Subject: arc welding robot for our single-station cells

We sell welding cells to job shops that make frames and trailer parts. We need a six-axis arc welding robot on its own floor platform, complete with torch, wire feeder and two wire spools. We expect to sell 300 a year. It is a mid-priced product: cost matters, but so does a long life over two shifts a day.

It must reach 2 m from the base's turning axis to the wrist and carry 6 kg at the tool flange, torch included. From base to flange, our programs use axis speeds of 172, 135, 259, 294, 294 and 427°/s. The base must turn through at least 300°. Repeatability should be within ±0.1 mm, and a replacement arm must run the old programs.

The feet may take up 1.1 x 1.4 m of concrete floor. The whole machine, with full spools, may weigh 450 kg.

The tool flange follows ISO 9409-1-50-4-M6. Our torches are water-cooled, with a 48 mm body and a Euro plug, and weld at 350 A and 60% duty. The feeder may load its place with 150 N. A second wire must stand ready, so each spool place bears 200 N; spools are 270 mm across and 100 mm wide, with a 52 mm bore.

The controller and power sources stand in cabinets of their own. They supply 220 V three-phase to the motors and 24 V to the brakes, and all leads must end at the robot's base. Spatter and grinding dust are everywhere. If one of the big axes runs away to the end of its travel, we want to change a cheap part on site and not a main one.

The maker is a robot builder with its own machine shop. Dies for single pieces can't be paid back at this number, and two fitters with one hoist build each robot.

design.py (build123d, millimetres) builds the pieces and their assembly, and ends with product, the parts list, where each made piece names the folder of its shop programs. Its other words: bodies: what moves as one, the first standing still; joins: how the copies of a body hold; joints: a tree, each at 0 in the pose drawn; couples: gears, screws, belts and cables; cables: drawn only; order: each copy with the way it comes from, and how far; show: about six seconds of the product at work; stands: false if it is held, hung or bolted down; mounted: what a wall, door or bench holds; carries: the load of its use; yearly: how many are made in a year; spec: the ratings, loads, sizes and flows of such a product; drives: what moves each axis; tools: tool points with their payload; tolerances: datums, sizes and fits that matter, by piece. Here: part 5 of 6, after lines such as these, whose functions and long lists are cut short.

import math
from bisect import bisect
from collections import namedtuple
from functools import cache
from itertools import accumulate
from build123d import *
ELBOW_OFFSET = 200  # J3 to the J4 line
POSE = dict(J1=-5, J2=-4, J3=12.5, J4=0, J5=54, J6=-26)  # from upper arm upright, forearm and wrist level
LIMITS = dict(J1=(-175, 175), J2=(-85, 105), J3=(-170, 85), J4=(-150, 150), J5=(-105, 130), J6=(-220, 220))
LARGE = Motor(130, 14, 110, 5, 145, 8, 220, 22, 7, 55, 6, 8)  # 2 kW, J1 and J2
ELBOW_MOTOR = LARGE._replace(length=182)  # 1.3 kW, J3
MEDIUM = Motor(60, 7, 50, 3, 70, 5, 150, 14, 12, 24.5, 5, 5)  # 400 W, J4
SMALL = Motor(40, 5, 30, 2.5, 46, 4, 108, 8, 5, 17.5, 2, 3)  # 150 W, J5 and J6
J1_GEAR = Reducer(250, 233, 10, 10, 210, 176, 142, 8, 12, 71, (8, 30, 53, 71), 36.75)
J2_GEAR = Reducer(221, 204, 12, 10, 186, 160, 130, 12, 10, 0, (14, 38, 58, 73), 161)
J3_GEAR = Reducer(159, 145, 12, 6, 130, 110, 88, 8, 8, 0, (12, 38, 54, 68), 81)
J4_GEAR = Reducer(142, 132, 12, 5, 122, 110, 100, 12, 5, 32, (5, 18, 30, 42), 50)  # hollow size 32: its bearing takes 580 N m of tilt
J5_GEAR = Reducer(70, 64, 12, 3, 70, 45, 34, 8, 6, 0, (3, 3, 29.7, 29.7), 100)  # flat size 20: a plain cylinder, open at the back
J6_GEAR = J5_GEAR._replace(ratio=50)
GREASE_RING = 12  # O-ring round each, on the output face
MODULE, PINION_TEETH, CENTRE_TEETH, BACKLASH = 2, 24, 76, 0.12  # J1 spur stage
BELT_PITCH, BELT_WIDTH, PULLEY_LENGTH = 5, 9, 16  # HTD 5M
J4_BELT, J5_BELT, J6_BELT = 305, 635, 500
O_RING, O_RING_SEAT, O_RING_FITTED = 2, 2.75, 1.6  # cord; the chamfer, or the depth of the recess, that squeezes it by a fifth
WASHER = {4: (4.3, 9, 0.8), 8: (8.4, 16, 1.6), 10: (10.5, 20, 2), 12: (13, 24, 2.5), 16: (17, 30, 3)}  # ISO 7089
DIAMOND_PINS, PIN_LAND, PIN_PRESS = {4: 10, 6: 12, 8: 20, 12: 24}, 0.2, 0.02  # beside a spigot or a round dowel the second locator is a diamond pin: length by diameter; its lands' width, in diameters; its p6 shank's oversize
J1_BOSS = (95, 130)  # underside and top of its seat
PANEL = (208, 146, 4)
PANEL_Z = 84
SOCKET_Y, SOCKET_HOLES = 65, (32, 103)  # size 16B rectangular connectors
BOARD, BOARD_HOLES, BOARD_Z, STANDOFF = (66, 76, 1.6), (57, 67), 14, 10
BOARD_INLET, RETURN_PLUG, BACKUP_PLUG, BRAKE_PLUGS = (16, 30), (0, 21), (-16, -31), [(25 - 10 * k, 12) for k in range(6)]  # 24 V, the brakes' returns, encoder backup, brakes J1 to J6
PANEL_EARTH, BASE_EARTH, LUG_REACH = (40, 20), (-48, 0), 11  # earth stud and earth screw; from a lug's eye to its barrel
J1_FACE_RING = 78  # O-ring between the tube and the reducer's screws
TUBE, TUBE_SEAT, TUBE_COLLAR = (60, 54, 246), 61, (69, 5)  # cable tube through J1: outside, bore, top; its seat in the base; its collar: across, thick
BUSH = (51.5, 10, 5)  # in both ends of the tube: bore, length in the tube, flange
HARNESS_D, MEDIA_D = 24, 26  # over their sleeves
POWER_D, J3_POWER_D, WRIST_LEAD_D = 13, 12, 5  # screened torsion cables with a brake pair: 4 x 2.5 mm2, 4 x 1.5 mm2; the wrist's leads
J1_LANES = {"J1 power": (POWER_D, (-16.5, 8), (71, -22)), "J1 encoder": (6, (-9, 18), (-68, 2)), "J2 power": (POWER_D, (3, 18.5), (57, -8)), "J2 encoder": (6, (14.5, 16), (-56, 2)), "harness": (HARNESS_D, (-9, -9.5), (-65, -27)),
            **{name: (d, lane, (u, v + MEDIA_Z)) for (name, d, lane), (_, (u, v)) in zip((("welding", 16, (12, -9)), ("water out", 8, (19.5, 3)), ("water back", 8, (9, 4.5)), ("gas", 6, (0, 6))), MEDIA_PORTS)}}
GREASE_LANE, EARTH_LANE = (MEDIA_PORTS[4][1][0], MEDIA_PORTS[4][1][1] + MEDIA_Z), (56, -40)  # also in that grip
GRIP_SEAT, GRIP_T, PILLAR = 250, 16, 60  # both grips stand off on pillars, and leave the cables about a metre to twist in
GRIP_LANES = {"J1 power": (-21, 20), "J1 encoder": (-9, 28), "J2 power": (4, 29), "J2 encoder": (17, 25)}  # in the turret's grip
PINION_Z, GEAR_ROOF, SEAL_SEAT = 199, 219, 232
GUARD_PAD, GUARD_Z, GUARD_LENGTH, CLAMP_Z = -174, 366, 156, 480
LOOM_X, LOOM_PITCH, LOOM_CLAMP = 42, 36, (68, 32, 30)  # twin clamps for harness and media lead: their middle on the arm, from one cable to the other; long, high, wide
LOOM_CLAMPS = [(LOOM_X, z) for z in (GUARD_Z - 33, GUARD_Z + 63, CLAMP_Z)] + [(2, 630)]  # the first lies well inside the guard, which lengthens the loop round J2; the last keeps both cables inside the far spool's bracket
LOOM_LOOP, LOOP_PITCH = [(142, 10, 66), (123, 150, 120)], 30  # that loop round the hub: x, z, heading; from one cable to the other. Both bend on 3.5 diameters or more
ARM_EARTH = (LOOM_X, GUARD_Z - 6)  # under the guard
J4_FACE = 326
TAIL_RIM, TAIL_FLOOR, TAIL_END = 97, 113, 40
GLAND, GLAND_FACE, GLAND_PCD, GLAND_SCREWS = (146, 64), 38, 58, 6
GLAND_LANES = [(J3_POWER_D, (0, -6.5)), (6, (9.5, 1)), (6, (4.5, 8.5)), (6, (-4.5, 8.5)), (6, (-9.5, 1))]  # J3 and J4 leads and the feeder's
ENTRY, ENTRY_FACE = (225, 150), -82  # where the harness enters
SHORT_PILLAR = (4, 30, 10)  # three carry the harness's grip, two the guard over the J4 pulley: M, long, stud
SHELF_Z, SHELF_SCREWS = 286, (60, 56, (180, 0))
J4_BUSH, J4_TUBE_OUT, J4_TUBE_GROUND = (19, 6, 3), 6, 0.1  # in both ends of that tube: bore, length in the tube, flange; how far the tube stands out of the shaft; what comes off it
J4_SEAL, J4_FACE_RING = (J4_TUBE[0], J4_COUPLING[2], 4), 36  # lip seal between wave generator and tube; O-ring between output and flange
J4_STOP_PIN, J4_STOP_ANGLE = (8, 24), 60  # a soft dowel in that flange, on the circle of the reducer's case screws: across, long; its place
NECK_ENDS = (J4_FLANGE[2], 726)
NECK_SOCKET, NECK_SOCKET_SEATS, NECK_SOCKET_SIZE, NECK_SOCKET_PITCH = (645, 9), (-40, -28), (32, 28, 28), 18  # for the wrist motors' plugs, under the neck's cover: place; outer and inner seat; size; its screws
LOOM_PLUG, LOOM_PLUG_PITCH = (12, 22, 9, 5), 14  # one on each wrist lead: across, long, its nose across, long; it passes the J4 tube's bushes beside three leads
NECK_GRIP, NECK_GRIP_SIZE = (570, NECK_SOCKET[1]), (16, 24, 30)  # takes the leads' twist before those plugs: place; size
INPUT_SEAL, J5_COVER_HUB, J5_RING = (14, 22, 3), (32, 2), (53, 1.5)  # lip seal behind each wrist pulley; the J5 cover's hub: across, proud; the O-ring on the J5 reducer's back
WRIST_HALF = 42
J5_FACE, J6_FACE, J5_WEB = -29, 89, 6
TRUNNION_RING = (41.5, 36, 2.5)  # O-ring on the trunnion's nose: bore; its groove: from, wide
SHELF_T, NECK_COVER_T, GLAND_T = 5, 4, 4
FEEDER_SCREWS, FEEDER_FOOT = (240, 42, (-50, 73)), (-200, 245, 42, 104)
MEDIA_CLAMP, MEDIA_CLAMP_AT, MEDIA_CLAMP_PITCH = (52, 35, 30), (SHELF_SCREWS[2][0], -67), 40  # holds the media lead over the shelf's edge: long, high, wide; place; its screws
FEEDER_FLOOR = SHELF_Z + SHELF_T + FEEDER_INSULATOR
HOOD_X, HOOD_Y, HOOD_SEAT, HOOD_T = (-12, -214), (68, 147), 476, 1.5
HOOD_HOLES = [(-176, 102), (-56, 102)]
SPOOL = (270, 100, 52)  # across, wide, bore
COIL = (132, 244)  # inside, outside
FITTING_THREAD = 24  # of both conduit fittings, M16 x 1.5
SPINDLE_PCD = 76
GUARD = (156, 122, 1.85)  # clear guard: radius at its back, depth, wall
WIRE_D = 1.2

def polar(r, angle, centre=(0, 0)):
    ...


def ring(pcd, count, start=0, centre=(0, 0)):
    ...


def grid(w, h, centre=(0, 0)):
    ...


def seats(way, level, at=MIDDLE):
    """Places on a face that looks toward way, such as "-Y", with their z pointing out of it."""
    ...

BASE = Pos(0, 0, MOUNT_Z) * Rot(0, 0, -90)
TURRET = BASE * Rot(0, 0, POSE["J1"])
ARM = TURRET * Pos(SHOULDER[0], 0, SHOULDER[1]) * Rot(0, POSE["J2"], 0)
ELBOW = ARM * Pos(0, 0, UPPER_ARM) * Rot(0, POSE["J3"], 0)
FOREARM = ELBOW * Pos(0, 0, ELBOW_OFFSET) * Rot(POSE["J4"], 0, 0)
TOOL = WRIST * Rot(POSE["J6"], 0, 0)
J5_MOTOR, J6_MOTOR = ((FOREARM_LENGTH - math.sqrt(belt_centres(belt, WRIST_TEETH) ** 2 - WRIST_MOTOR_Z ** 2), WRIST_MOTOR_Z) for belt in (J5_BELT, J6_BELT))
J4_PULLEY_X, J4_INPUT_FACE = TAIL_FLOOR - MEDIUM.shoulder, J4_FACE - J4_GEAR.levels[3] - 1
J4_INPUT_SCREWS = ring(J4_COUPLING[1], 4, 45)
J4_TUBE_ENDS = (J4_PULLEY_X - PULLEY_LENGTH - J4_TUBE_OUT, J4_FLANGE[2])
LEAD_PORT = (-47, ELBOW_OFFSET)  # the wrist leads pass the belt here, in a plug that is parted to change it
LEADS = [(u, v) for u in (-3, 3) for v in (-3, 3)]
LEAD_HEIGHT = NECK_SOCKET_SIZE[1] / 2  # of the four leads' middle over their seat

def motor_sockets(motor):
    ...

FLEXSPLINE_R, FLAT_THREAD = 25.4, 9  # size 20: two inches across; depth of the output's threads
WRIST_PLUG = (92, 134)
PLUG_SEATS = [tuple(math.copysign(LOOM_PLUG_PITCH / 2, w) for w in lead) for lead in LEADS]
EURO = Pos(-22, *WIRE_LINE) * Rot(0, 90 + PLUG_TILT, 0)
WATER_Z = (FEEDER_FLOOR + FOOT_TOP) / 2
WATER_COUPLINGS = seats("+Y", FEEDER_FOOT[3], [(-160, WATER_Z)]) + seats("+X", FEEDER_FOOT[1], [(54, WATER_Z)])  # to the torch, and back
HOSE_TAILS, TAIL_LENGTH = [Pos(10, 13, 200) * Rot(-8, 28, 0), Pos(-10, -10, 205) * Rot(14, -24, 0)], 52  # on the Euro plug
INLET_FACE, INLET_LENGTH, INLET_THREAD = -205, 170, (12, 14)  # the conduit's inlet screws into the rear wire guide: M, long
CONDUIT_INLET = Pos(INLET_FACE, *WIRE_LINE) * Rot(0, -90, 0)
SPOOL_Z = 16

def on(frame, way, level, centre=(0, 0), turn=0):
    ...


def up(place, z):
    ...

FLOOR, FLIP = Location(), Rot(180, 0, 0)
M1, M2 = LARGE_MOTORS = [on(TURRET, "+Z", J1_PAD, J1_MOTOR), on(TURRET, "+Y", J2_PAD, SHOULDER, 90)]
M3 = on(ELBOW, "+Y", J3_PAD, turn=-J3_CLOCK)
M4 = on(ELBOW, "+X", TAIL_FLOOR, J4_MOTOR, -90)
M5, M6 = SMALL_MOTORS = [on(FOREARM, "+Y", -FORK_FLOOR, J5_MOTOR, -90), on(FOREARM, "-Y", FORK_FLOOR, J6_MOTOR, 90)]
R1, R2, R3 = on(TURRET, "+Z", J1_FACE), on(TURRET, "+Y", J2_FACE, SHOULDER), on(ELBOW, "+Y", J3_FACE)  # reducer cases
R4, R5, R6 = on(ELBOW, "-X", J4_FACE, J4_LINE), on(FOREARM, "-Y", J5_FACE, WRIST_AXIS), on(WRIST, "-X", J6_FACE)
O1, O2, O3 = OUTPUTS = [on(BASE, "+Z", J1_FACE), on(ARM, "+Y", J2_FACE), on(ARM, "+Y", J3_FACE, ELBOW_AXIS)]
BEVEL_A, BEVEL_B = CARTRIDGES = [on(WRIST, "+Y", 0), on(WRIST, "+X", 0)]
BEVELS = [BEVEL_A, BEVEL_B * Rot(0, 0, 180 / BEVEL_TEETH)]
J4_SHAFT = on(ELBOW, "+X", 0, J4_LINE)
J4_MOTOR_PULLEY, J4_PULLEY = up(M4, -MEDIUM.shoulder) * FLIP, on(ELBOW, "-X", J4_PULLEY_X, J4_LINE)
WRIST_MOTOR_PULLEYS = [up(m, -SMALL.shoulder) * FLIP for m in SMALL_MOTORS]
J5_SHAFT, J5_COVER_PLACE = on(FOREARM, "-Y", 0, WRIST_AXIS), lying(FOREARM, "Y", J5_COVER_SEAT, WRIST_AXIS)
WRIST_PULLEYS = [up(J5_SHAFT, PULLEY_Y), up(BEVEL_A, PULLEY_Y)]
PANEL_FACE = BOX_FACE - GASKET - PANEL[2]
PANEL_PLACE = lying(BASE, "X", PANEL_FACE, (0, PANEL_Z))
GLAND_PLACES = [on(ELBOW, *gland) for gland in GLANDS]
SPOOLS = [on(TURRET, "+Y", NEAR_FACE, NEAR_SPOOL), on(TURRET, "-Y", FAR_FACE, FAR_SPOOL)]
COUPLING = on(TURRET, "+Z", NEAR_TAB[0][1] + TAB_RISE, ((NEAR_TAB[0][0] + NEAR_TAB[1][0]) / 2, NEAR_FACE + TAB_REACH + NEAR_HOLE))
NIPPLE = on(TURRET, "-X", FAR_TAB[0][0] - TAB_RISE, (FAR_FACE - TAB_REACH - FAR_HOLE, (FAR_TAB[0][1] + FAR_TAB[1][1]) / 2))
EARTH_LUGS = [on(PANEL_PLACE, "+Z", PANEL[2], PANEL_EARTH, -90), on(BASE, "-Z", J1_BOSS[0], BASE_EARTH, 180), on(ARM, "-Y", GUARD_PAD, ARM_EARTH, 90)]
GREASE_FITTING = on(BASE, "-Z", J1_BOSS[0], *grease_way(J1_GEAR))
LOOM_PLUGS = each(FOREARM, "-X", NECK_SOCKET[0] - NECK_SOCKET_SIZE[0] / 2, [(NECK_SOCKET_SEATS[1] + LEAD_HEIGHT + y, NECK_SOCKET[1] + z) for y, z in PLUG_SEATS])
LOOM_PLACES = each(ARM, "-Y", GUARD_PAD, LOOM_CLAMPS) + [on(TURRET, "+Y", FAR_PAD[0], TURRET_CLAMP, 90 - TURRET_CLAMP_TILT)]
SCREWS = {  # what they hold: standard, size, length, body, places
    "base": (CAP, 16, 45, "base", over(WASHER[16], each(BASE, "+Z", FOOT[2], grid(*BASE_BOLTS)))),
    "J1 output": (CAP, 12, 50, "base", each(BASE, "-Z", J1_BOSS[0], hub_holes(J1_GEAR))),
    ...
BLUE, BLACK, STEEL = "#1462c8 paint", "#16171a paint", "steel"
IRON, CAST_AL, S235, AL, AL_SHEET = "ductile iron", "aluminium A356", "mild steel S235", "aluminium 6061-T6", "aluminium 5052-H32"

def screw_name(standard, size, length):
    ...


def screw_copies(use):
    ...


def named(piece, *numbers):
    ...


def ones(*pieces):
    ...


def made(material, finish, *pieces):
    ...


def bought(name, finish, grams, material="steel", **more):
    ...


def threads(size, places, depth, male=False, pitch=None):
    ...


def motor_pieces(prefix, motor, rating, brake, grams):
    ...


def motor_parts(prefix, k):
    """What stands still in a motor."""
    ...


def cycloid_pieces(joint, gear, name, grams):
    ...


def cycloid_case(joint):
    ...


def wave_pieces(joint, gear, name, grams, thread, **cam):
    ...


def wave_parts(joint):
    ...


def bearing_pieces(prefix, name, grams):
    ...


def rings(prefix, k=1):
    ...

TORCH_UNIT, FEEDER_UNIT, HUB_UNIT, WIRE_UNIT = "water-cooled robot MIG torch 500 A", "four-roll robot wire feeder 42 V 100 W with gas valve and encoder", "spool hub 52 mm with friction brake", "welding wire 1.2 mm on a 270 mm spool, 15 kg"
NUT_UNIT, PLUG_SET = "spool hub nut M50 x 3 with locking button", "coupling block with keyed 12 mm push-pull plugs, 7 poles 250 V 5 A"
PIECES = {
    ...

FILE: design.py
    **made("acetal (POM)", "black plastic", "Feeder insulator"),
    **made("steel C45", STEEL, "J4 cable tube"),
    **made("structural steel S355", BLUE, "Stop post"),
    **made(S235, "zinc steel", "J4 bearing plate", "Lead guard"),
    **made("rubber NBR", "black rubber", "J4 plate gasket"),
    **made("steel C45", "blackened steel", "J4 stop block"),
    **motor_pieces("Large motor", LARGE, "2 kW 7.7 N m to 4500 rpm", 15, 10500),
    **motor_pieces("J3 motor", ELBOW_MOTOR, "1.3 kW 6 N m to 4500 rpm", 12, 8500),
    **motor_pieces("J4 motor", MEDIUM, "400 W 1.27 N m to 6000 rpm", 1.3, 1700),
    **motor_pieces("Wrist motor", SMALL, "150 W 0.48 N m to 6000 rpm", 0.48, 540),
    **cycloid_pieces("J1", J1_GEAR, "hollow cycloidal reducer size 100C, 36.75:1, with centre gear", 17400),
    **cycloid_pieces("J2", J2_GEAR, "cycloidal reducer size 125N, 161:1", 13900),
    **cycloid_pieces("J3", J3_GEAR, "cycloidal reducer size 42N, 81:1", 6300),
    **wave_pieces("J4", J4_GEAR, "sealed hollow strain wave reducer size 32, 50:1", 2970, 2.3 * J4_GEAR.hub_screw, threads=threads(3, seats("+Z", J4_FACE - J4_INPUT_FACE, J4_INPUT_SCREWS), 8)),
    **wave_pieces("J5", J5_GEAR, "flat strain wave reducer size 20, 100:1", 650, FLAT_THREAD),
    **wave_pieces("J6", J6_GEAR, "flat strain wave reducer size 20, 50:1", 650, FLAT_THREAD),
    **bearing_pieces("Centre gear bearing", "ball bearing 6814, 70 x 90 x 10", 140),
    **bearing_pieces("J4 shaft bearing", "ball bearing 6807-2RS C3, 35 x 47 x 7", 30),
    **bearing_pieces("Wrist bearing", "ball bearing 6812-2RS, 60 x 78 x 10", 105),
    **bearing_pieces("Bevel bearing", "ball bearing 6900-2RS C3, 10 x 22 x 6", 10),
    **bearing_pieces("J5 pulley bearing", "ball bearing 6900-2RS C3, 10 x 22 x 6", 10),
    **{f"J5 pilot bearing {part}": {"bought": "BEARING 688"} for part in ("inner", "outer")},
    "J4 snap ring": bought("snap ring SW 35 for shafts, a spring clip", "blackened steel", 3, "spring steel", flexible=True),
    "Bevel gear": bought("hardened mitre gear, module 1.5, 20 teeth, bore 8", "blackened steel", 45),
    "Key": bought("parallel key DIN 6885 A 2 x 2 x 8", STEEL, 0.2),
    **{f"{joint} belt": bought(f"toothed belt HTD {length}-5M-{BELT_WIDTH}", "black rubber", length // 28, "rubber CR") for joint, length in (("J4", J4_BELT), ("J5", J5_BELT), ("J6", J6_BELT))},
    "Motor O-ring": {"bought": f"ORING {LARGE.spigot}x{O_RING}"},
    "J1 face O-ring": {"bought": f"ORING {J1_FACE_RING}x{O_RING}"},
    "Grease O-ring": {"bought": f"ORING {GREASE_RING}x{O_RING}"},
    "J1 tube seal": bought("lip seal 60 x 75 x 8", "black rubber", 24, "rubber NBR"),
    "Flange seal": bought("lip seal 55 x 63 x 5", "black rubber", 12, "rubber NBR"),
    "J4 tube seal": bought("lip seal 25 x 32 x 4", "black rubber", 2, "rubber NBR"),
    "Input seal": bought("lip seal 14 x 22 x 3", "black rubber", 1, "rubber NBR"),
    "J4 face O-ring": {"bought": f"ORING {J4_FACE_RING}x{O_RING}"}, "J5 O-ring": {"bought": "ORING {}x{}".format(*J5_RING)}, "Trunnion O-ring": {"bought": f"ORING {TRUNNION_RING[0]}x{O_RING}"},
    "Buffer": bought("polyurethane buffer cap 40 x 16 for a 24 mm post", "#1462c8 rubber", 17, "TPU"),
    **{f"Dowel {d}": {"bought": f"ISO2338 {d}x{length}"} for d, length in ((6, 14), (12, 28))},
    "J4 stop pin": {"bought": "ISO2338 {}x{}".format(*J4_STOP_PIN)},
    **{f"Diamond pin {d}": bought(f"diamond dowel pin {d} x {length}, hardened and ground, shank p6", STEEL, round(0.0048 * d * d * length, 1)) for d, length in DIAMOND_PINS.items()},
    "Generator washer": bought("washer ISO 7093 3.2 x 9 x 0.8", STEEL, 0.35),
    **{f"Washer M{size}": {"bought": f"ISO7089 M{size}"} for size in WASHER},
    "Pinion washer": bought("washer DIN 440 9 x 28 x 3", STEEL, 13), "J4 pulley washer": bought("washer DIN 440 5.5 x 18 x 2", STEEL, 3.6), "Wide washer M3": bought("wide washer 3.2 x 12 x 1", STEEL, 0.8),
    "Earth stud": {"bought": "STUD M5x12"}, "Nut M5": {"bought": "ISO4032 M5"}, "Earth lug": bought("angled ring terminal M5 for 6 mm2", "tin", 2, "copper"),
    "Nut M12": {"bought": "ISO4032 M12"}, "Conduit nut": {"bought": "ISO4035 M16x1.5"}, "Standoff": {"bought": "STANDOFF M3x10"},
    "Floor anchor": bought("bonded floor anchor M12", "zinc steel", 26, threads=threads(12, [Pos(0, 0, 30)], 30, True)),
    "Base connector": bought("heavy rectangular connector size 16B with hood, modular insert 500 V, 10 to 40 A", "#a9adb2 paint", 520, "aluminium"),
    "Media socket": bought("bulkhead plate with a 70 mm2 welding socket and four self-closing hose couplings", "black plastic", 320, "brass"),
    "Grease fitting": bought("straight fitting M10 for a 6 mm grease hose", "brass", 18, "brass", threads=threads(10, [FLOOR], 8, True)),
    "Tube bush": bought("cable protection bush for a 54 mm bore", "black plastic", 8, "PA6"), "J4 tube bush": bought("cable protection bush for a 21 mm bore", "black plastic", 1.5, "PA6"),
    "Short pillar": bought("hexagon pillar M4 x 30, male and female", "zinc steel", 10, threads=threads(SHORT_PILLAR[0], [FLOOR], SHORT_PILLAR[2], True) + threads(SHORT_PILLAR[0], [Pos(0, 0, SHORT_PILLAR[1])], 12)),
    "Pillar": bought("hexagon pillar M5 x 60, male and female", "zinc steel", 25, threads=threads(5, [FLOOR], 6, True) + threads(5, [Pos(0, 0, PILLAR)], 12)),
    "Neck socket": bought(PLUG_SET, "black plastic", 45, "PA6", threads=threads(4, seats("-Z", 0, ring(NECK_SOCKET_PITCH, 2)), 8.5)), "Loom plug": bought(PLUG_SET, "chrome", 12, "brass"),
    "Neck grip": bought("split strain relief block with inserts for four 5 mm leads", "black plastic", 12, "PA6", threads=threads(4, seats("-Z", 0, ring(NECK_SOCKET_PITCH, 2, 90)), 8.5)),
    "Lead grommet": bought("slit strain relief grommet for four 5 mm leads", "black rubber", 3, "rubber CR"),
    "Harness grip": bought("split strain relief collar for 24 mm, rubber lined", "black plastic", 70, "PA6"), "Media clamp": bought("cable clamp for 26 mm, rubber lined", "black plastic", 40, "PA6"),
    "Harness clamp": bought("twin cable clamp for 24 and 26 mm, rubber lined", "black plastic", 45, "PA6"),
    "Wrist plug": bought("in-line plug, 28 poles 250 V 5 A, with rubber collar", "black rubber", 25, "rubber CR"),
    "Harness gland": bought("split cable gland for 24 mm", "black rubber", 40, "rubber CR"), "Lead gland": bought("split cable gland for five leads", "black rubber", 45, "rubber CR"),
    "Cable grip": bought("split strain relief frame with inserts for four cables", "black plastic", 25, "PA6"), "Base grip": bought("split strain relief frame with inserts for eleven cables", "black plastic", 190, "PA6"),
    "Torch body": bought(TORCH_UNIT, "#1c1c1e plastic", 900), "Torch collar": bought(TORCH_UNIT, "#46608a plastic", 30, "PA6"), "Torch nut": bought(TORCH_UNIT, "brass", 220, "brass"),
    "Torch neck": bought(TORCH_UNIT, "#15181c paint", 560, "copper"), "Gas nozzle": bought(TORCH_UNIT, "#b08d6a paint", 110, "copper"), "Contact tip": bought(TORCH_UNIT, "copper", 40, "copper"),
    "Feeder body": bought(FEEDER_UNIT, "#18191b paint", 5600, "aluminium", threads=threads(6, seats("-Z", FEEDER_FLOOR, grid(*FEEDER_SCREWS)), 13) + threads(5, seats("+Z", HOOD_SEAT, HOOD_HOLES), 10)
                          + threads(INLET_THREAD[0], [CONDUIT_INLET], INLET_THREAD[1] + 3)),
    "Feed rolls": bought(FEEDER_UNIT, STEEL, 560), "Gas fitting": bought(FEEDER_UNIT, "brass", 35, "brass"),
    "Water coupling": bought(FEEDER_UNIT, "brass", 35, "brass"), "Conduit inlet": bought(FEEDER_UNIT, "#2a2a2e plastic", 90, "PA6", threads=threads(INLET_THREAD[0], [FLOOR], INLET_THREAD[1], True)),
    "Feeder bush": bought("insulating shoulder washer M6, flange 20 x 3, glass-epoxy laminate", "black plastic", 2, "FR4"), "Feeder washer": bought("washer DIN 7349 6.4 x 17 x 3", "zinc steel", 4.6),
    "Euro socket": bought(FEEDER_UNIT, "brass", 260, "brass", threads=threads(33, [Pos(0, 0, 56)], 26, True, 2)),
    "Euro plug": bought("Euro torch plug with bend guard and two water tails", "#1c1c1e plastic", 520, "PA6", threads=threads(33, [Pos(0, 0, 42) * FLIP], 14, pitch=2)),
    "Spool spindle": bought(HUB_UNIT, "zinc steel", 620, threads=threads(6, seats("-Z", GUARD[2], ring(SPINDLE_PCD, 4)), 8)),
    "Spool hub": bought(HUB_UNIT, "black plastic", 210, "PA6", threads=threads(50, [Pos(0, 0, SPOOL_Z + SPOOL[1] + 14)], 16, True, 3)),
    "Hub lock": bought(NUT_UNIT, "brass", 7, "brass"),
    "Spool nut": bought(NUT_UNIT, "black plastic", 40, "PA6", threads=threads(50, [Pos(0, 0, SPOOL_Z + SPOOL[1] + 12)], 12, pitch=3)),
    "Spool": bought(WIRE_UNIT, "#1a1a1c plastic", 650, "PS"), "Wire coil": bought(WIRE_UNIT, "copper", 15000),
    "Insulating bush": bought("insulating shoulder washer M16", "black plastic", 1, "PA6"),
    "Conduit coupling": bought("wire conduit quick coupling M16 x 1.5", "blackened steel", 190, threads=threads(16, [FLOOR], FITTING_THREAD, True, 1.5)),
    "Conduit nipple": bought("wire conduit nipple M16 x 1.5", "copper", 90, "brass", threads=threads(16, [FLOOR], FITTING_THREAD, True, 1.5)),
    **{screw_name(*row[:3]): {"bought": "{} M{}x{}".format(*row[:3]), "finish": {"base": "blackened steel"}.get(use, "zinc steel")} for use, row in SCREWS.items()},
}

TORCH_PARTS = ones("Torch body", "Torch collar", "Torch nut", "Torch neck", "Gas nozzle", "Contact tip")
FEEDER_PARTS = ones("Feeder body", "Euro socket", "Feed rolls", "Conduit inlet") + named("Gas fitting", 1, 2) + named("Water coupling", 1, 2)
J2_WASHERS, J3_WASHERS = named("Washer M10", *range(9, 9 + J2_GEAR.hub_count)), named("Washer M8", *range(1, 1 + J3_GEAR.hub_count))
BODIES = {
    "base": ones("Base", "Deck", "J1 reducer carrier"),
    "turret": ones("Turret", "Centre gear bearing outer", "J1 O-ring", "J1 tube seal", "Cable grip", "J1 stop pin", "J2 O-ring", "Near spool bracket", "Far spool bracket", "Conduit coupling", "Conduit nipple") + cycloid_case("J1") + cycloid_case("J2")
    + motor_parts("Large motor", 1) + motor_parts("Large motor", 2) + [c for p in ("Motor O-ring", "Spool guard", "Spool spindle", "Conduit nut") for c in named(p, 1, 2)] + named("Washer M10", *range(1, 9)) + named("Insulating bush", 1, 2, 3, 4)
    + named("Pillar", 3, 4) + ["Harness clamp-5"],
    "J1 input": ones("J1 centre gear", "Centre gear bearing inner"),
    "J1 rotor": ones("Large motor rotor", "J1 pinion", "Pinion washer"),
    "J2 rotor": ["Large motor rotor-2", "J2 input gear-1"],
    "upper arm": ones("Upper arm", "J2 reducer carrier", "J3 reducer carrier", "Shoulder cover", "Elbow cover", "Harness guard") + named("Stop post", 1, 2) + named("Buffer", 1, 2) + named("Diamond pin 8", 2, 3) + J2_WASHERS + J3_WASHERS
    + named("Harness clamp", 1, 2, 3, 4) + named("Grease O-ring", 2, 3) + ["Earth lug-3"],
    "elbow": ones("Elbow housing", "J3 O-ring", "Tail gasket", "Tail cover", "J4 motor plate", "J4 belt", "J4 shaft bearing outer", "J4 reducer case", "Feeder shelf", "Feeder insulator", "Euro plug", "Feeder hood") + FEEDER_PARTS
    + cycloid_case("J3") + motor_parts("J3 motor", 1) + motor_parts("J4 motor", 1) + ["Motor O-ring-3"] + ones("Lead gland", "Harness gland", "Wrist plug") + named("Gland plate", 1, 2)
    + named("Washer M4", 1, 2, 3) + named("Feeder bush", 1, 2, 3, 4) + named("Feeder washer", 1, 2, 3, 4) + named("Short pillar", 1, 2, 3, 4, 5)
    + ones("J4 plate gasket", "J4 bearing plate", "Lead guard", "Lead grommet", "Harness grip", "Media clamp", "J4 stop block"),
    "J3 rotor": ones("J3 motor rotor", "J3 input gear"),
    "J4 rotor": ones("J4 motor rotor", "J4 motor pulley", "J4 pulley washer"),
    "J4 input": ones("J4 input shaft", "J4 pulley", "J4 wave generator", "J4 shaft bearing inner", "J4 snap ring", "J4 tube seal"),
    "forearm": ones("Forearm neck", "J4 reducer output", "J4 output flange", "J4 cable tube", "Neck gasket", "Neck cover", "Fork", "Left fork cover", "Right fork cover", "J5 belt", "J6 belt", "J5 reducer case", "Wrist bearing outer")
    + ones("Neck socket", "J5 input cover", "J5 pulley bearing outer") + named("Dowel 6", 1, 2) + named("Diamond pin 6", 1, 2, 3, 4) + named("Fork gasket", 1, 2) + named("Wrist motor plate", 1, 2) + motor_parts("Wrist motor", 1) + motor_parts("Wrist motor", 2)
    + named("Washer M4", *range(4, 10)) + named("Wide washer M3", 7, 8) + named("J4 tube bush", 1, 2) + named("Loom plug", 1, 2, 3, 4) + ones("Neck grip", "J4 face O-ring", "J5 O-ring", "Input seal", "J4 stop pin"),
    "J5 rotor": ones("Wrist motor rotor", "Wrist motor pulley", "Wide washer M3"),
    "J6 rotor": ["Wrist motor rotor-2", "Wrist motor pulley-2", "Wide washer M3-2"],
    "J5 input": ones("J5 input shaft", "J5 wave generator", "Wrist pulley", "J5 pulley bearing inner", "J5 pilot bearing inner", "Generator washer") + ["Wide washer M3-3"] + named("Key", 5, 6),
    "wrist": ones("Wrist housing", "J5 reducer output", "Wrist bearing inner", "J6 reducer case", "Wrist end plate", "Flange seal", "Wrist trunnion", "Bevel cartridge", "J5 pilot bearing outer", "Diamond pin 4") + named("Bevel bearing outer", 1, 2, 3, 4)
    + ["Input seal-2", "Trunnion O-ring-1"],
    "J6 input": ["Bevel shaft-1", "Bearing spacer-1", "Bevel gear-1", "Wrist pulley-2"] + named("Wide washer M3", 4, 5) + named("Key", 1, 2) + named("Bevel bearing inner", 1, 2),
    "J6 bevel": ["Bevel shaft-2", "Bearing spacer-2", "Bevel gear-2", "J6 wave generator-1", "Generator washer-2", "Wide washer M3-6"] + named("Key", 3, 4) + named("Bevel bearing inner", 3, 4),
    "flange": ones("Tool flange", "J6 reducer output", "Torch bracket", "Torch clamp") + TORCH_PARTS + ["Diamond pin 4-2", "Diamond pin 6-5", "Dowel 6-3"],
    **{f"{side} spool": [f"{p}-{k}" for p in ("Spool hub", "Spool", "Wire coil", "Spool nut", "Hub lock")] for k, side in ((1, "near"), (2, "far"))},
}
for use, row in SCREWS.items():
    BODIES[row[3]] += screw_copies(use)


def out_of(place):
    return list(place.z_axis.direction)


def hinge(name, base, moves, place, **more):
    travel = {"range": [end - POSE[name] for end in LIMITS[name]]} if name in LIMITS else {}
    return dict(name=name, type="hinge", on=base, moves=moves, at=list(place.position), axis=out_of(place), **travel, **more)


JOINTS = [
    hinge("J1", "base", "turret", R1), hinge("J2", "turret", "upper arm", on(ARM, "+Y", 0)), hinge("J3", "upper arm", "elbow", on(ELBOW, "+Y", 0)),
    hinge("J4", "elbow", "forearm", on(FOREARM, "+X", J4_FACE)), hinge("J5", "forearm", "wrist", BEVEL_A), hinge("J6", "wrist", "flange", up(BEVEL_B, J6_FACE)),
    *(hinge(name, base, name, place) for name, base, place in (
        ("J1 input", "turret", up(TURRET, GEAR_ROOF)), ("J1 rotor", "turret", M1), ("J2 rotor", "turret", M2), ("J3 rotor", "elbow", M3), ("J4 input", "elbow", up(J4_SHAFT, TAIL_FLOOR)), ("J4 rotor", "elbow", M4),
        ("J5 input", "forearm", WRIST_PULLEYS[0]), ("J5 rotor", "forearm", WRIST_MOTOR_PULLEYS[0]), ("J6 bevel", "wrist", up(BEVEL_B, WRIST_HALF)), ("J6 input", "wrist", up(BEVEL_A, WRIST_HALF)), ("J6 rotor", "forearm", WRIST_MOTOR_PULLEYS[1]))),
    *(hinge(f"{side} spool", "turret", f"{side} spool", SPOOLS[k - 1], holds_by=[f"Spool spindle-{k}", f"Spool hub-{k}"]) for k, side in ((1, "near"), (2, "far"))),
]
COUPLES = [
    dict(follows="J1 input", drive="J1", ratio=J1_GEAR.ratio, between=["J1 centre gear-1", "J1 reducer carrier-1"], unit=True),
    dict(follows="J1 rotor", drive="J1 input", ratio=-CENTRE_TEETH / PINION_TEETH, between=["J1 pinion-1", "J1 centre gear-1"]),
    dict(follows="J2 rotor", drive="J2", ratio=J2_GEAR.ratio, between=["J2 input gear-1", "J2 reducer carrier-1"], unit=True),
    dict(follows="J3 rotor", drive="J3", ratio=-J3_GEAR.ratio, between=["J3 input gear-1", "J3 reducer carrier-1"], unit=True),
    dict(follows="J4 input", drive="J4", ratio=-J4_GEAR.ratio, between=["J4 wave generator-1", "J4 reducer output-1"], unit=True),
    dict(follows="J4 rotor", drive="J4 input", between=["J4 motor pulley-1", "J4 pulley-1"], belt="J4 belt-1"),
    dict(follows="J5 input", drive="J5", ratio=J5_GEAR.ratio, between=["J5 wave generator-1", "J5 reducer output-1"], unit=True),
    dict(follows="J5 rotor", drive="J5 input", between=["Wrist motor pulley-1", "Wrist pulley-1"], belt="J5 belt-1"),
    dict(follows="J6 bevel", drive="J6", ratio=-J6_GEAR.ratio, between=["J6 wave generator-1", "J6 reducer output-1"], unit=True),
    dict(follows="J6 input", drive="J6 bevel", ratio=-1, between=["Bevel gear-1", "Bevel gear-2"]),
    dict(follows="J6 rotor", drive="J6 input", between=["Wrist motor pulley-2", "Wrist pulley-2"], belt="J6 belt-1"),  # the pulley also turns with J5, one to one
]
# Rated torque is the lower of motor x ratio x efficiency (J1 0.8, J2 and J3 0.85, strain wave with belt 0.6) and the reducer's own rating.
DRIVES = [dict(joint=joint, by=[f"{motor} stator-{k}", f"{motor} rotor-{k}"], rated=rated, peak=peak, speed=speed, brake=True, **({"with": "J5"} if joint == "J6" else {}))
          for joint, motor, k, rated, peak, speed in (("J1", "Large motor", 1, 715, 2145, 172), ("J2", "Large motor", 2, 1050, 3060, 135), ("J3", "J3 motor", 1, 412, 1029, 259),
                                                      ("J4", "J4 motor", 1, 57, 171, 294), ("J5", "Wrist motor", 1, 28, 57, 294), ("J6", "Wrist motor", 2, 17, 39, 427))]
CARTRIDGE_NAMES = ones("Wrist trunnion", "Bevel cartridge")
JOINS = [
    *([f"Leg-{k}", other, "weld"] for k, rail_k in ((1, 2), (2, 2), (3, 1), (4, 1)) for other in (f"Foot plate-{k}", f"Short rail-{rail_k}")),  # MAG fillet welds
    *([f"Long rail-{k}", other, "weld"] for k in (1, 2) for other in named("Short rail", 1, 2) + named("Cross member", 1, 2)),
    *(["Deck-1", other, "weld"] for other in named("Short rail", 1, 2) + named("Long rail", 1, 2) + named("Cross member", 1, 2) + ["Adapter plate-1"]),
    *(["Adapter plate-1", f"Cross member-{k}", "weld"] for k in (1, 2)),
    *([a, b, "press"] for a, b in (
        *((f"Standoff-{k}", "Connector panel-1") for k in (1, 2, 3, 4)), ("Earth stud-1", "Connector panel-1"), ("J1 cable tube-1", "Base-1"), ("J1 tube seal-1", "Turret-1"), ("Flange seal-1", "Wrist end plate-1"),
        ("Lead gland-1", "Elbow housing-1"), ("Harness gland-1", "Elbow housing-1"), ("Wrist plug-1", "Elbow housing-1"), *((f"Tube bush-{k}", "J1 cable tube-1") for k in (1, 2)),
        *((f"J4 tube bush-{k}", "J4 cable tube-1") for k in (1, 2)), *((f"Buffer-{k}", f"Stop post-{k}") for k in (1, 2)), ("Lead grommet-1", "Lead guard-1"),
        ("J4 tube seal-1", "J4 wave generator-1"), ("Input seal-1", "J5 input cover-1"), ("Input seal-2", "Wrist trunnion-1"),
        ("Diamond pin 8-1", "Base-1"), ("Diamond pin 8-2", "Upper arm-1"), ("Diamond pin 8-3", "Upper arm-1"), *((pin, "Forearm neck-1") for pin in named("Dowel 6", 1, 2) + named("Diamond pin 6", 1, 2)),
        *((pin, "Adapter plate-1") for pin in ones("Dowel 12", "Diamond pin 12")), ("Diamond pin 4-1", "Wrist housing-1"), ("Diamond pin 4-2", "Tool flange-1"),
        ("Diamond pin 6-3", "J4 output flange-1"), ("J4 stop pin-1", "J4 output flange-1"), ("Diamond pin 6-4", "Fork-1"), ("Diamond pin 6-5", "Torch bracket-1"), ("Dowel 6-3", "Torch bracket-1"),
        ("J5 pulley bearing inner-1", "J5 input shaft-1"), ("J5 pilot bearing outer-1", "J5 reducer output-1"),
        ("Centre gear bearing inner-1", "J1 centre gear-1"), ("Centre gear bearing outer-1", "Turret-1"),
        ("J4 shaft bearing inner-1", "J4 input shaft-1"), ("J4 shaft bearing outer-1", "Elbow housing-1"), ("Wrist bearing inner-1", "Wrist trunnion-1"), ("Wrist bearing outer-1", "Fork-1"),
        *((f"Bevel bearing inner-{k}", f"Bevel shaft-{(k + 1) // 2}") for k in (1, 2, 3, 4)))),
    ["Feed rolls-1", "Feeder body-1", "press"],  # only their pins are pressed in; the rolls turn on them
    *([f"Hub lock-{k}", f"Spool nut-{k}", "press"] for k in (1, 2)),
    ["J4 cable tube-1", "J4 output flange-1", "glue"],  # retaining compound; it cures on a centring mandrel
    ["Torch body-1", "Torch clamp-1", "clamp"],
]


def put(names, place, travel):
    """They come in along the place's z axis."""
    return {"put": [names] if isinstance(names, str) else names, "from": out_of(place), "travel": travel}


def first(names):
    return {"put": [names] if isinstance(names, str) else names}


def screw_in(*uses):
    return [put(screw_copies(use), SCREWS[use][4][0], SCREWS[use][2] + 1) for use in uses]


def group(name, *steps):
    return {"group": name, "steps": list(steps)}


def toward(frame, way):
    return on(frame, way, 0)


def whole_motor(prefix, k):
    return motor_parts(prefix, k) + [f"{prefix} rotor-{k}"]


def motor_steps(joint, prefix, k, motor, seal):
    return [group(f"{joint} drive", first(whole_motor(prefix, k)), put(seal, motor * FLIP, 60), put(f"{joint} input gear-1", motor * FLIP, 52), *screw_in(f"{joint} input gear")),
            put(f"@{joint} drive", motor, 110), *screw_in(f"{joint} motor")]


def flange_screws(use):
    """They are laid in beside the neck, four from each side, and then driven home."""
    along, names = SCREWS[use][4][0].z_axis.direction * (SCREWS[use][2] + 1), screw_copies(use)
    return [{"put": half, "path": [list(along), list(BEVEL_A.z_axis.direction * aside)]} for half, aside in ((names[:4], 60), (names[4:], -60))]


def cartridge_steps(k, *seals):
    place, end = BEVELS[k - 1], ("J6 input gear end", "J6 bevel gear end")[k - 1]
    return [group(f"cartridge {k}", first(CARTRIDGE_NAMES[k - 1]), put(rings("Bevel bearing", 2 * k - 1), place * FLIP, 8), put(f"Bearing spacer-{k}", place, 28), put(rings("Bevel bearing", 2 * k), place, 8), put(f"Bevel shaft-{k}", place, 50),
                  put(named("Key", 2 * k - 1, 2 * k), toward(place, "+X"), 5), put(f"Bevel gear-{k}", place * FLIP, 18), put(f"Wide washer M3-{4 + k}", place * FLIP, 8), *screw_in(end), *seals),
            put(f"@cartridge {k}", place, 90), *screw_in(f"cartridge {k}")]


def belt_steps(joint, prefix, k, motor, plate, pulley_copy, washer, end, length):
    """The belt is slipped over the pulleys while the plate is loose; the plate is then pulled back and its screws are tightened."""
    washers = named("Washer M4", *(3 * int(joint[1]) - 11 + n for n in range(3)))
    return [group(f"{joint} drive", first(whole_motor(prefix, k)), put(plate, motor * FLIP, 30), *screw_in(f"{joint} motor"), put(pulley_copy, motor * FLIP, 16), put(washer, motor * FLIP, 5), *screw_in(end)),
            put(f"@{joint} drive", motor * FLIP, length), put(washers, motor * FLIP, 5), {"put": [f"{joint} belt-1"], "in_place": "wound"}, *screw_in(f"{joint} plate")]


def spool_steps(k, side, bracket, fitting, place, *more):
    spool = SPOOLS[k - 1]
    return [group(f"{side} holder", first(bracket), *more, put(f"Insulating bush-{2 * k - 1}", place, 6), put(f"Insulating bush-{2 * k}", place * FLIP, 6),
                  put(fitting, place, 26), put(f"Conduit nut-{k}", place * FLIP, 16), put(f"Spool guard-{k}", spool, 10), put([f"Spool spindle-{k}", f"Spool hub-{k}"], spool, 130), *screw_in(f"{side} spindle")),
            put(f"@{side} holder", spool, 40), put(named("Washer M10", *range(4 * k - 3, 4 * k + 1)), spool, 10), *screw_in(f"{side} bracket"),
            put([f"Spool-{k}", f"Wire coil-{k}"], spool, 125), put([f"Spool nut-{k}", f"Hub lock-{k}"], spool, 20)]


ORDER = [
    first(named("Foot plate", 1, 2, 3, 4)), put(named("Leg", 1, 2, 3, 4), FLOOR, 20),
    *(put(named(tube, 1, 2), FLOOR, 70) for tube in ("Short rail", "Long rail", "Cross member")), put("Adapter plate-1", FLOOR, 20), put("Deck-1", FLOOR, 30), put(ones("Dowel 12", "Diamond pin 12"), FLOOR, 20),
    *(put(named(piece, 1, 2, 3, 4), FLOOR, 35) for piece in ("Floor anchor", "Washer M12", "Nut M12")),

    # J1 is built upside down, on the turret
    group("J1 reducer", first(cycloid_case("J1") + ones("J1 reducer carrier", "J1 centre gear")), put(rings("Centre gear bearing"), R1, 12), put("J1 O-ring-1", R1, 65)),
    group("base", first("Base-1"), put("Diamond pin 8-1", BASE, 20), put("J1 cable tube-1", BASE * FLIP, 280), put("Tube bush-1", BASE * FLIP, 20), put(ones("J1 face O-ring", "Grease O-ring"), BASE, 130), *screw_in("base plugs")),
    group("column", first("Turret-1"), put("J1 tube seal-1", TURRET * FLIP, 65), put("@J1 reducer", R1 * FLIP, 60), *screw_in("J1 case"), put("@base", BASE * FLIP, 160), *screw_in("J1 output"),
          put(["Earth lug-2", "Grease fitting-1"], BASE * FLIP, 100), *screw_in("earth")),
    put("@column", BASE, 30), put(named("Washer M16", 1, 2, 3, 4), BASE, 10), *screw_in("base"),
    group("panel", first("Connector panel-1"), put(named("Standoff", 1, 2, 3, 4) + ["Earth stud-1"], PANEL_PLACE * FLIP, 14), put(named("Base connector", 1, 2) + ["Media socket-1"], PANEL_PLACE * FLIP, 20), *screw_in("sockets"),
          put("Earth lug-1", PANEL_PLACE, 12), put("Nut M5-1", PANEL_PLACE, 12), put("Battery board-1", PANEL_PLACE, 15), *screw_in("board"),
          put(named("Pillar", 1, 2), PANEL_PLACE, 10), put("Base grip-1", PANEL_PLACE, 10), *screw_in("base grip")),
    put("Panel gasket-1", PANEL_PLACE * FLIP, 65), put("@panel", PANEL_PLACE * FLIP, 150), *screw_in("panel"),
    group("J1 drive", first(whole_motor("Large motor", 1)), put("Motor O-ring-1", M1 * FLIP, 60), put("J1 pinion-1", M1 * FLIP, 55), put("Pinion washer-1", M1 * FLIP, 15), *screw_in("J1 pinion")),
    put("J1 stop pin-1", TURRET, 110), put(["Tube bush-2", *named("Pillar", 3, 4)], TURRET, 20), put("Cable grip-1", TURRET, 10), *screw_in("J1 stop", "cable grip", "J1 grease", "lifting plugs"),
    put("@J1 drive", M1, 75), *screw_in("J1 motor"),
    # J2 and the upper arm
    put("J2 O-ring-1", R2 * FLIP, 50), put(cycloid_case("J2") + ones("J2 reducer carrier"), R2 * FLIP, 100), *screw_in("J2 case", "J2 grease"),
    *motor_steps("J2", "Large motor", 2, M2, "Motor O-ring-2"),
    group("upper arm", first("Upper arm-1"), put(named("Diamond pin 8", 2, 3) + named("Stop post", 1, 2) + named("Grease O-ring", 2, 3), O2, 35), *screw_in("stops", "arm grease"), put(named("Buffer", 1, 2), O2, 16),
          put(["Earth lug-3", *named("Harness clamp", 1, 2, 3, 4)], O2 * FLIP, 10), *screw_in("arm earth"), put("Harness guard-1", O2 * FLIP, 40), *screw_in("guard", "arm clamps")),
    put("@upper arm", O2 * FLIP, 40), put(J2_WASHERS, O2 * FLIP, 35), *screw_in("J2 output"), put("Shoulder cover-1", O2 * FLIP, 10), *screw_in("shoulder cover"),
    # the elbow, with J3 and J4
    group("J4 reducer", first(wave_parts("J4")), put("J4 tube seal-1", R4, 10), put("J4 input shaft-1", R4, 20), *screw_in("J4 input shaft")),
    group("J4 flange", first("J4 output flange-1"), put(["J4 cable tube-1", "Diamond pin 6-3", "J4 stop pin-1"], R4, 15), put("J4 face O-ring-1", R4, 255), put("J4 tube bush-2", J4_SHAFT, 10)),
    group("lead guard", first("Lead guard-1"), put("Lead grommet-1", R4, 8)),
    group("elbow", first("Elbow housing-1"), put("J3 O-ring-1", R3 * FLIP, 50), put(cycloid_case("J3") + ones("J3 reducer carrier"), R3 * FLIP, 95), *screw_in("J3 case", "J3 grease"),
          *motor_steps("J3", "J3 motor", 1, M3, "Motor O-ring-3"),
          put("@J4 reducer", J4_SHAFT, 255), *screw_in("J4 case"), put("J4 stop block-1", J4_SHAFT, 16), *screw_in("J4 stop"), put(rings("J4 shaft bearing"), R4, 50), put("J4 snap ring-1", R4, 32), put("J4 bearing plate-1", R4, 32), *screw_in("J4 bearing"),
          put("Wrist plug-1", R4, 45), put("J4 pulley-1", R4, 30), put(screw_copies("J4 pulley"), toward(J4_PULLEY, "+X"), 14), put("J4 plate gasket-1", R4, 20),
          *belt_steps("J4", "J4 motor", 1, M4, "J4 motor plate-1", "J4 motor pulley-1", "J4 pulley washer-1", "J4 motor pulley", 180),
          put(named("Short pillar", 1, 2), R4, 32), put("@lead guard", R4, 10), *screw_in("lead guard"), put("@J4 flange", J4_SHAFT, 260), *screw_in("J4 output"), put("J4 tube bush-1", R4, 10),
          *(step for k, side, kind in ((1, "left", "Lead"), (2, "right", "Harness")) for step in (put(f"{kind} gland-1", GLAND_PLACES[k - 1], 18), put(f"Gland plate-{k}", GLAND_PLACES[k - 1], 34), *screw_in(f"{side} gland"))),
          put(named("Short pillar", 3, 4, 5), GLAND_PLACES[1], 32), put("Harness grip-1", GLAND_PLACES[1], 10), *screw_in("harness grip"),
          put("Tail gasket-1", R4, 25), put("Tail cover-1", R4, 25), *screw_in("tail cover")),
    put("@elbow", O3, 40), put(J3_WASHERS, O3 * FLIP, 45), *screw_in("J3 output"), put("Elbow cover-1", O3 * FLIP, 10), *screw_in("elbow cover"),
    # forearm and wrist, on a bench
    group("end plate", first("Wrist end plate-1"), put("Flange seal-1", R6, 8)),
    group("neck", first("Forearm neck-1"), put(["Dowel 6-1", "Diamond pin 6-1"], R4, 10), put(["Dowel 6-2", "Diamond pin 6-2"], J4_SHAFT, 10), put(ones("Neck socket", "Neck grip"), BEVEL_A, 80), *screw_in("neck socket")),
    group("wrist housing", first("Wrist housing-1"), put("Diamond pin 4-1", R5, 20), *screw_in("wrist grease")),
    group("tool flange", first("Tool flange-1"), put("Diamond pin 4-2", R6, 10)),
    group("J5 input", first("J5 input shaft-1"), put(rings("J5 pulley bearing"), R5, 22), put(named("Key", 5, 6), toward(J5_SHAFT, "+X"), 5)),
    group("J5 reducer", first(ones("J5 reducer case", "J5 reducer output")), put(rings("J5 pilot bearing"), R5, 22)),
    group("J5 unit", first("J5 input cover-1"), put("@J5 input", R5 * FLIP, 25), put(ones("Input seal", "J5 O-ring"), R5 * FLIP, 22), put("J5 wave generator-1", R5 * FLIP, 16),
          put("@J5 reducer", R5 * FLIP, 30), *screw_in("J5 case"), put("Generator washer-1", R5 * FLIP, 12), put(screw_copies("J5 generator"), R5 * FLIP, 20)),
    group("forearm", first("Fork-1"), put("@neck", R4, 12), *flange_screws("fork"), put("Diamond pin 6-4", R5, 10), put("@wrist housing", BEVEL_B, 120), put("@J5 unit", R5, 55), *screw_in("J5 cover", "J5 output"),
          *cartridge_steps(2), *cartridge_steps(1, put("Input seal-2", BEVEL_A, 18), put("Trunnion O-ring-1", BEVEL_A * FLIP, 32)),
          put(rings("Wrist bearing"), BEVEL_A, 30), put(named("Wide washer M3", 7, 8), BEVEL_A, 22), *screw_in("wrist bearing"),
          put("J6 wave generator-1", BEVEL_B, 35), put("Generator washer-2", BEVEL_B, 20), *screw_in("J6 generator"), put(ones("J6 reducer case", "J6 reducer output"), BEVEL_B, 35), *screw_in("J6 case"),
          put("@end plate", BEVEL_B, 12), *screw_in("end plate"), put("@tool flange", BEVEL_B, 18), *screw_in("J6 output"),
          *(step for k, joint in ((1, "J5"), (2, "J6")) for step in (
              put(f"Wrist pulley-{k}", WRIST_PULLEYS[k - 1], 16), put(f"Wide washer M3-{k + 2}", WRIST_PULLEYS[k - 1], 5), *screw_in(f"{joint} input end"),
              *belt_steps(joint, "Wrist motor", k, SMALL_MOTORS[k - 1], f"Wrist motor plate-{k}", f"Wrist motor pulley-{k}", f"Wide washer M3-{k}", f"{joint} rotor end", 135)))),
    put("@forearm", J4_SHAFT, 12), *flange_screws("neck"),
    # the wrist loom goes through the J4 tube plugs first, one lead at a time, and is plugged in through the neck's window
    *({"put": named("Loom plug", *pair), "path": [list(R4.z_axis.direction * 7), list(BEVEL_A.z_axis.direction * 80)]} for pair in ((1, 2), (3, 4))),
    put("Neck gasket-1", BEVEL_A, 10), put("Neck cover-1", BEVEL_A, 10), *screw_in("neck cover"),
    *(step for k, side, place in ((1, "left", BEVEL_A), (2, "right", R5)) for step in (put(f"Fork gasket-{k}", place, 10), put(f"{side.title()} fork cover-1", place, 10), *screw_in(f"{side} cover"))),
    # the welding dress
    group("torch bracket", first("Torch bracket-1"), put("Diamond pin 6-5", R6, 10), put("Dowel 6-3", toward(TOOL, "+Z"), 10)),
    put("@torch bracket", BEVEL_B, 10), *screw_in("torch bracket"), put(TORCH_PARTS, toward(TOOL, "+Z"), 30), put("Torch clamp-1", toward(TOOL, "+Z"), 30), *screw_in("torch clamp"),
    group("feeder", first(FEEDER_PARTS), put("Feeder insulator-1", ELBOW * FLIP, 10), put("Feeder shelf-1", ELBOW * FLIP, 10), *(put(named(piece, 1, 2, 3, 4), ELBOW * FLIP, 10) for piece in ("Feeder bush", "Feeder washer")), *screw_in("feeder")),
    put("@feeder", ELBOW, 20), *screw_in("shelf"), put("Media clamp-1", ELBOW, 10), *screw_in("media clamp"), put("Euro plug-1", ELBOW * EURO, 18), put("Feeder hood-1", toward(ELBOW, "+Y"), 90), *screw_in("hood"),
    *spool_steps(1, "near", "Near spool bracket-1", "Conduit coupling-1", COUPLING),
    *spool_steps(2, "far", "Far spool bracket-1", "Conduit nipple-1", NIPPLE, put("Harness clamp-5", LOOM_PLACES[4], 10), *screw_in("turret clamp")),
]


def via(body, frame, *points):
    """Points of a cable on one body: (x, y, z), with a direction where a plug, clamp or bore sets it."""
    return [(body, (frame * Pos(*p[:3])).position, Rot(*frame.orientation) * Pos(*p[3]) if len(p) > 3 else None) for p in points]


def into(body, place, motor, k):
    """The end of a lead in a motor's power (0) or encoder (1) plug."""
    return via(body, place, (*motor_sockets(motor)[k], BACK))


def cable(d, *stages, finish="black rubber"):
    points = [p for stage in stages for p in stage]
    steps = [(b[1] - a[1]).normalized() for a, b in zip(points, points[1:])]
    ways = [way.position if way else a + b for (_, _, way), a, b in zip(points, steps[:1] + steps, steps + steps[-1:])]
    return {"d": d, "finish": finish, "through": [[body, list(at), list(way.normalized())] for (body, at, _), way in zip(points, ways)]}


AHEAD, BACK, LEFT, RIGHT, UP, DOWN = (1, 0, 0), (-1, 0, 0), (0, 1, 0), (0, -1, 0), (0, 0, 1), (0, 0, -1)


GRIP_FACE = PANEL_FACE + PANEL[2] + PILLAR + GRIP_T
J1_MOUTH = J1_BOSS[0] - TUBE_COLLAR[1] - 3


def from_the_panel(y, z):
    """From the back of a socket straight through the base's grip."""
    return via("base", BASE, (PANEL_FACE + 14, y, PANEL_Z + z, AHEAD), (GRIP_FACE, y, PANEL_Z + z, AHEAD))


def through_j1(name, way, *stages):
    """From the base's grip round a free loop, and up the tube, which only guides it. The next grip is on the turret, over 0.8 m along the motor leads and 1.1 m along the others:
    J1 twists them by at most 215 and 160 degrees a metre, and they are robot cables rated for 360."""
    d, (u, v), lane = J1_LANES[name]
    side, turn, far, r = (-1, 64, 64, 74) if v < 0 else (1, 50, 100, 65 - v)
    low = J1_MOUTH - (turn - u)
    loop = [(far, v + 2 * side * r, low, AHEAD), (far + r, v + side * r, low, (0, -side, 0)), *((x, v, low, BACK) for x in sorted({far, turn}, reverse=True))]
    top = [(u, v, TUBE[2] + BUSH[2], UP)] + [(*GRIP_LANES[name], GRIP_SEAT + PILLAR + z, UP) for z in (0, GRIP_T) if name in GRIP_LANES]
    return cable(d, from_the_panel(*lane), via("base", BASE, *way, *loop, (u, v, J1_MOUTH, UP)), via("turret", TURRET, *top), *stages)


SLEEVE_START, SLEEVE_WAY = (-9, -56, 350), (-0.6, -1, 0.1)


def into_the_sleeve(name, way, x, z):
    """The welding cable and the hoses pass J1 singly; the media lead's sleeve gathers them on the turret."""
    _, (u, v), _ = J1_LANES[name]
    return through_j1(name, way, via("turret", TURRET, (u, v, SLEEVE_START[2] - 58, UP), (SLEEVE_START[0] + x, SLEEVE_START[1], SLEEVE_START[2] + z, SLEEVE_WAY)))


def earth_lead(body, lug, *stages):
    return cable(5, *stages, via(body, lug, (LUG_REACH, 0, 8, DOWN)), finish="#7fb52a plastic")


def wire(spool, fitting, leaves):
    """The welding wire leaves the coil at that angle, and runs in an arc of its own cast through the guard's window and straight into a conduit fitting."""
    mouth = (spool.inverse() * up(fitting, -FITTING_THREAD)).position
    way = (*polar(1, leaves + 90), 0)
    return cable(WIRE_D, via("turret", spool, (*polar(COIL[1] / 2, leaves), mouth.Z, way)), via("turret", fitting, (0, 0, -FITTING_THREAD, UP)), finish="copper")


def from_board(d, plug, y, z):
    """From a plug on the battery board to the back of a base connector."""
    (u, v), x = plug, PANEL_FACE + STANDOFF + BOARD[2] + 12
    height = PANEL_Z + BOARD_Z + v
    bow = x + 8 + math.dist((u, height), (y, z)) / 4
    return cable(d, via("base", BASE, (x, u, height, AHEAD), (bow, (u + y) / 2, (height + z) / 2), (PANEL_FACE + 14, y, z, BACK)))


def up_the_arm(side):
    """Through the clamp on the far spool's bracket, round the shoulder in a loop that lies between arm and bracket, and through the arm's four clamps."""
    (_, high, wide), aside = LOOM_CLAMP, side * LOOM_PITCH / 2
    y, (top_x, top_z) = GUARD_PAD - high / 2, LOOM_CLAMPS[-1]
    clamps = [(LOOM_X, LOOM_CLAMPS[0][1] - wide / 2, UP), (LOOM_X, CLAMP_Z + wide / 2, UP), ((LOOM_X + top_x) / 2, (CLAMP_Z + top_z) / 2, (-0.75, 0, 1)), (top_x, top_z - wide / 2, UP), (top_x, top_z + wide / 2, UP)]
    loop = [(*polar(side * LOOP_PITCH / 2, heading - 90, (x, z)), *polar(1, heading)) for x, z, heading in LOOM_LOOP]
    return (via("turret", LOOM_PLACES[4], *((aside, end * wide / 2, high / 2, RIGHT) for end in (1, -1)))
            + via("upper arm", ARM, *((u, y - 10, v, (du, 0, dv)) for u, v, du, dv in loop), *((u + aside, y, v, way) for u, v, way in clamps)))


def to_the_wrist(y, z, place, k, *fork):
    """From the harness's end, through the wrist plug and the guard's grommet, and through the J4 tube and the neck's grip to its own plug; from the socket on it is the motor's flying lead.
    J4 twists it over the 0.55 m between grommet and grip, by 270 degrees a metre at most."""
    side, level, middle, lead = LEAD_PORT[0] - y, ELBOW_OFFSET + z, NECK_SOCKET_SEATS[1] + LEAD_HEIGHT, LEADS.index((y, z))
    mouth, bend, (u, v) = J4_TUBE_ENDS[0] - J4_BUSH[2], 20 + y, PLUG_SEATS[lead]
    grip = [(NECK_GRIP[0] + end * NECK_GRIP_SIZE[0] / 2, middle + y, NECK_GRIP[1] + z, AHEAD) for end in (-1, 1)]
    front = (NECK_SOCKET[0] + NECK_SOCKET_SIZE[0] / 2 - 2, middle + u, NECK_SOCKET[1] + v, AHEAD)
    tail = cable(WRIST_LEAD_D, via("elbow", ELBOW, (ENTRY[0] + y, ENTRY_FACE + 14, ENTRY[1] + z, LEFT), (ENTRY[0] - 22 + y, -30 - y, 160 + z), (WRIST_PLUG[1], side, level, BACK), (mouth, side, level, BACK),
                                   (mouth - bend, side + bend, level, LEFT), (mouth - bend, y - bend, level, LEFT), (mouth, y, level, AHEAD)),
                 via("forearm", FOREARM, (J4_TUBE_ENDS[1] + J4_BUSH[2], y, z, AHEAD), *grip), via("forearm", LOOM_PLUGS[lead], (0, 0, LOOM_PLUG[1] - 2, DOWN)))
    return tail, cable(WRIST_LEAD_D, via("forearm", FOREARM, front, (NECK_ENDS[1], y, z + 10, (1, 0, 0.2)), *fork), into("forearm", place, SMALL, k))


def across_the_elbow(lane, *stages):
    """From the harness's end, down the strut and out through the left gland."""
    d, (x, z) = GLAND_LANES[lane]
    across, aside = (x - z) / 2, (x + z) / 2  # the bundle keeps its lay down the strut
    strut = [(u + across, y + aside, v - across) for u, y, v in ((ENTRY[0] - 15, -26, ENTRY[1] - 15), (GLAND[0] + 13, -12, GLAND[1] + 15))]
    return cable(d, via("elbow", ELBOW, (ENTRY[0] + x, ENTRY_FACE + 14, ENTRY[1] + z, LEFT), *strut, *((GLAND[0] + x, GLAND_FACE + y, GLAND[1] + z, LEFT) for y in (-14, 30))), *stages)


def water_hose(k, d, finish, *way):
    """From a tail of the Euro plug to a coupling on the feeder's foot."""
    return cable(d, via("elbow", ELBOW * EURO * HOSE_TAILS[k], (0, 0, TAIL_LENGTH, UP)), via("elbow", ELBOW, *way), via("elbow", ELBOW * WATER_COUPLINGS[k], (0, 0, 24, DOWN)), finish=finish)


# Electrics. The controller's cabinet holds a 220 V drive for each axis, the 24 V supply and the safety relays.
#   220 V, 3 phases from each drive: J1 and J2 10 A (30 A peak, 2.5 mm2), J3 6 A (18 A, 1.5 mm2), J4 2.8 A (8 A), J5 and J6 1.3 A (4 A, 0.5 mm2); left base connector, power leads.
#   24 V, 4 A through the controller's safety contactor: left base connector, fuse on the battery board, a pair in each power lead, six spring-applied brakes.
#     Each brake has its own return to the brake relay of its own drive, so that the pendant can release one axis alone, with the drives off.
#     A diode and a 33 V suppressor in series across each coil end its current in a fifth of the time that a diode alone would take.
#   5 V, 0.2 A and a serial pair from each drive: right base connector, encoder leads. The 3.6 V cell on the battery board keeps the six absolute encoders counting.
#   42 V, 2.5 A feed motor, 24 V gas valve and the feeder's encoder: from the power source, in the harness and the feeder's lead.
#   Earth, 6 mm2 from the left base connector: one lead to a screw in the base, one to a stud on the panel, one in the harness to a screw in the upper arm;
#     a core in each power lead earths its motor and the link that carries it.
#   Welding current, 350 A at 60 % in 70 mm2, gas, and water out and back: media socket, media lead, feeder. Current and gas go on through the Euro plug, the water in two hoses to the plug's tails,
#     and all of them through the torch cable. The feeder stands on an insulator, the torch has a sheath, and the wire has plastic hubs and bushed fittings.
#   The harness holds the power, brake and encoder leads of J3 to J6; its tail parts between both base connectors, and is drawn to the right one only
#   The stop buttons on cabinet and pendant open both channels of the safety relays: the drives lose torque, the brakes close, the arc goes out.
SLEEVE_FROM = (660, -113, 151, (0.8, -0.5, 0.3))
CABLES = [
    through_j1("J1 power", [(-84, 108, 25)], via("turret", TURRET, (-24, 56, 370, (0.3, 1, 0.3)), (21, 81, 399, (1, -0.4, 0.5)), (38, 33, 423, (-0.4, -1, 0.1))), into("turret", M1, LARGE, 0)),
    through_j1("J1 encoder", [(-150, -20, 84), (-90, 75, 45)], via("turret", TURRET, (-4, 33, 385), (16, 22, 436)), into("turret", M1, LARGE, 1)),
    through_j1("J2 power", [(-90, 90, 66)], via("turret", TURRET, (26, 45, 369), (128, 121, 382)), into("turret", M2, LARGE, 0)),
    through_j1("J2 encoder", [(-186, -39, 91), (-61, 34, 77), (61, 97, 57)], via("turret", TURRET, (47, 64, 361), (119, 146, 406)), into("turret", M2, LARGE, 1)),
    into_the_sleeve("welding", [(-70, -85, 38)], 0, -4), into_the_sleeve("water out", [(-120, 72, 50), (-40, 124, 57)], 5, 7), into_the_sleeve("water back", [(-70, 108, 36)], -5, 7), into_the_sleeve("gas", [(-70, 92, 24)], -9.5, 0),
    # the harness to the elbow, and the media lead beside it; both bow out at the elbow, for the whole range of J3, and are gripped on it before they end
    through_j1("harness", [(-70, -120, 26)], via("turret", TURRET, (-13, -30, 297, (-0.2, -1, 0.9)), (-21, -184, 312, (0.65, -1, 0.25))), up_the_arm(1), via("upper arm", ARM, (5, -232, 775)),
               via("elbow", ELBOW, (51, -256, 121), (151, -232, 155), *((ENTRY[0], ENTRY_FACE + y, ENTRY[1], LEFT) for y in (-GLAND_T - SHORT_PILLAR[1] - GRIP_T, 14)))),
    cable(MEDIA_D, via("turret", TURRET, (*SLEEVE_START, SLEEVE_WAY), (-50, -124, 332, (-0.25, -1, -0.2)), (-42, -185, 336, (0.6, -1, 0.4))), up_the_arm(-1), via("upper arm", ARM, (-34, -235, 780)),
          via("elbow", ELBOW, (10, -270, 150), (108, -235, 275), *((MEDIA_CLAMP_AT[0], y, SHELF_Z + SHELF_T + MEDIA_CLAMP[1] / 2, LEFT) for y in (-100, FEEDER_FOOT[2])))),
    # the grease hose and the base's earth lead each lie in a service loop under the boss: the panel comes out 200 mm, for cell and fuse, with nothing undone
    cable(6, from_the_panel(*GREASE_LANE), via("base", BASE, (-129, -24, 68), (-57, -66, 60), (17, -71, 46), (-11, -23, 13)), via("base", GREASE_FITTING, (0, 0, 16, DOWN)), finish="#e8e4d0 plastic"),
    from_board(4, BOARD_INLET, SOCKET_Y + 6, PANEL_Z + 35), from_board(5, RETURN_PLUG, SOCKET_Y + 6, PANEL_Z + 26), from_board(3, BACKUP_PLUG, -SOCKET_Y, PANEL_Z + 12),
    *(from_board(3, plug, SOCKET_Y - 8, PANEL_Z + 28 - 5 * k) for k, plug in enumerate(BRAKE_PLUGS)),
    earth_lead("base", EARTH_LUGS[0], via("base", BASE, (PANEL_FACE + 14, SOCKET_Y + 10, PANEL_Z - 2, AHEAD), (PANEL_FACE + 32, SOCKET_Y - 7, PANEL_Z + 1))),
    earth_lead("base", EARTH_LUGS[1], from_the_panel(*EARTH_LANE), via("base", BASE, (-139, 59, 9), (-85, 40, 25), (-8, 8, 28), (-39, -34, 20), (-76, -7, 28))),
    earth_lead("upper arm", EARTH_LUGS[2], via("upper arm", ARM, (LOOM_X + 9, GUARD_PAD - 24, ARM_EARTH[1] + 52, DOWN), (LOOM_X + 3, GUARD_PAD - 24, ARM_EARTH[1] + 27, (-0.3, 0, -1)))),
    across_the_elbow(0, via("elbow", ELBOW, (122, 111, 36, (-1, 0.7, -1))), into("elbow", M3, ELBOW_MOTOR, 0)),
    across_the_elbow(1, via("elbow", ELBOW, (140, 135, 35)), into("elbow", M3, ELBOW_MOTOR, 1)),
    across_the_elbow(2, via("elbow", ELBOW, (155, 112, 95), (215, 92, 125)), into("elbow", M4, MEDIUM, 0)),
    across_the_elbow(3, via("elbow", ELBOW, (135, 125, 95), (170, 135, 135), (228, 102, 135)), into("elbow", M4, MEDIUM, 1)),
    across_the_elbow(4, via("elbow", ELBOW, (110, 125, 95), (82, 140, 175), (70, 140, 275, UP), (70, FEEDER_FOOT[3], WATER_Z, RIGHT))),
    *(lead for k, (y, z) in enumerate(LEADS[2:]) for lead in to_the_wrist(y, z, M5, k, (770, 30 + y, 38 + z), (J5_MOTOR[0] - 20 + 6 * k, 40, 57 + 2 * k, AHEAD))),
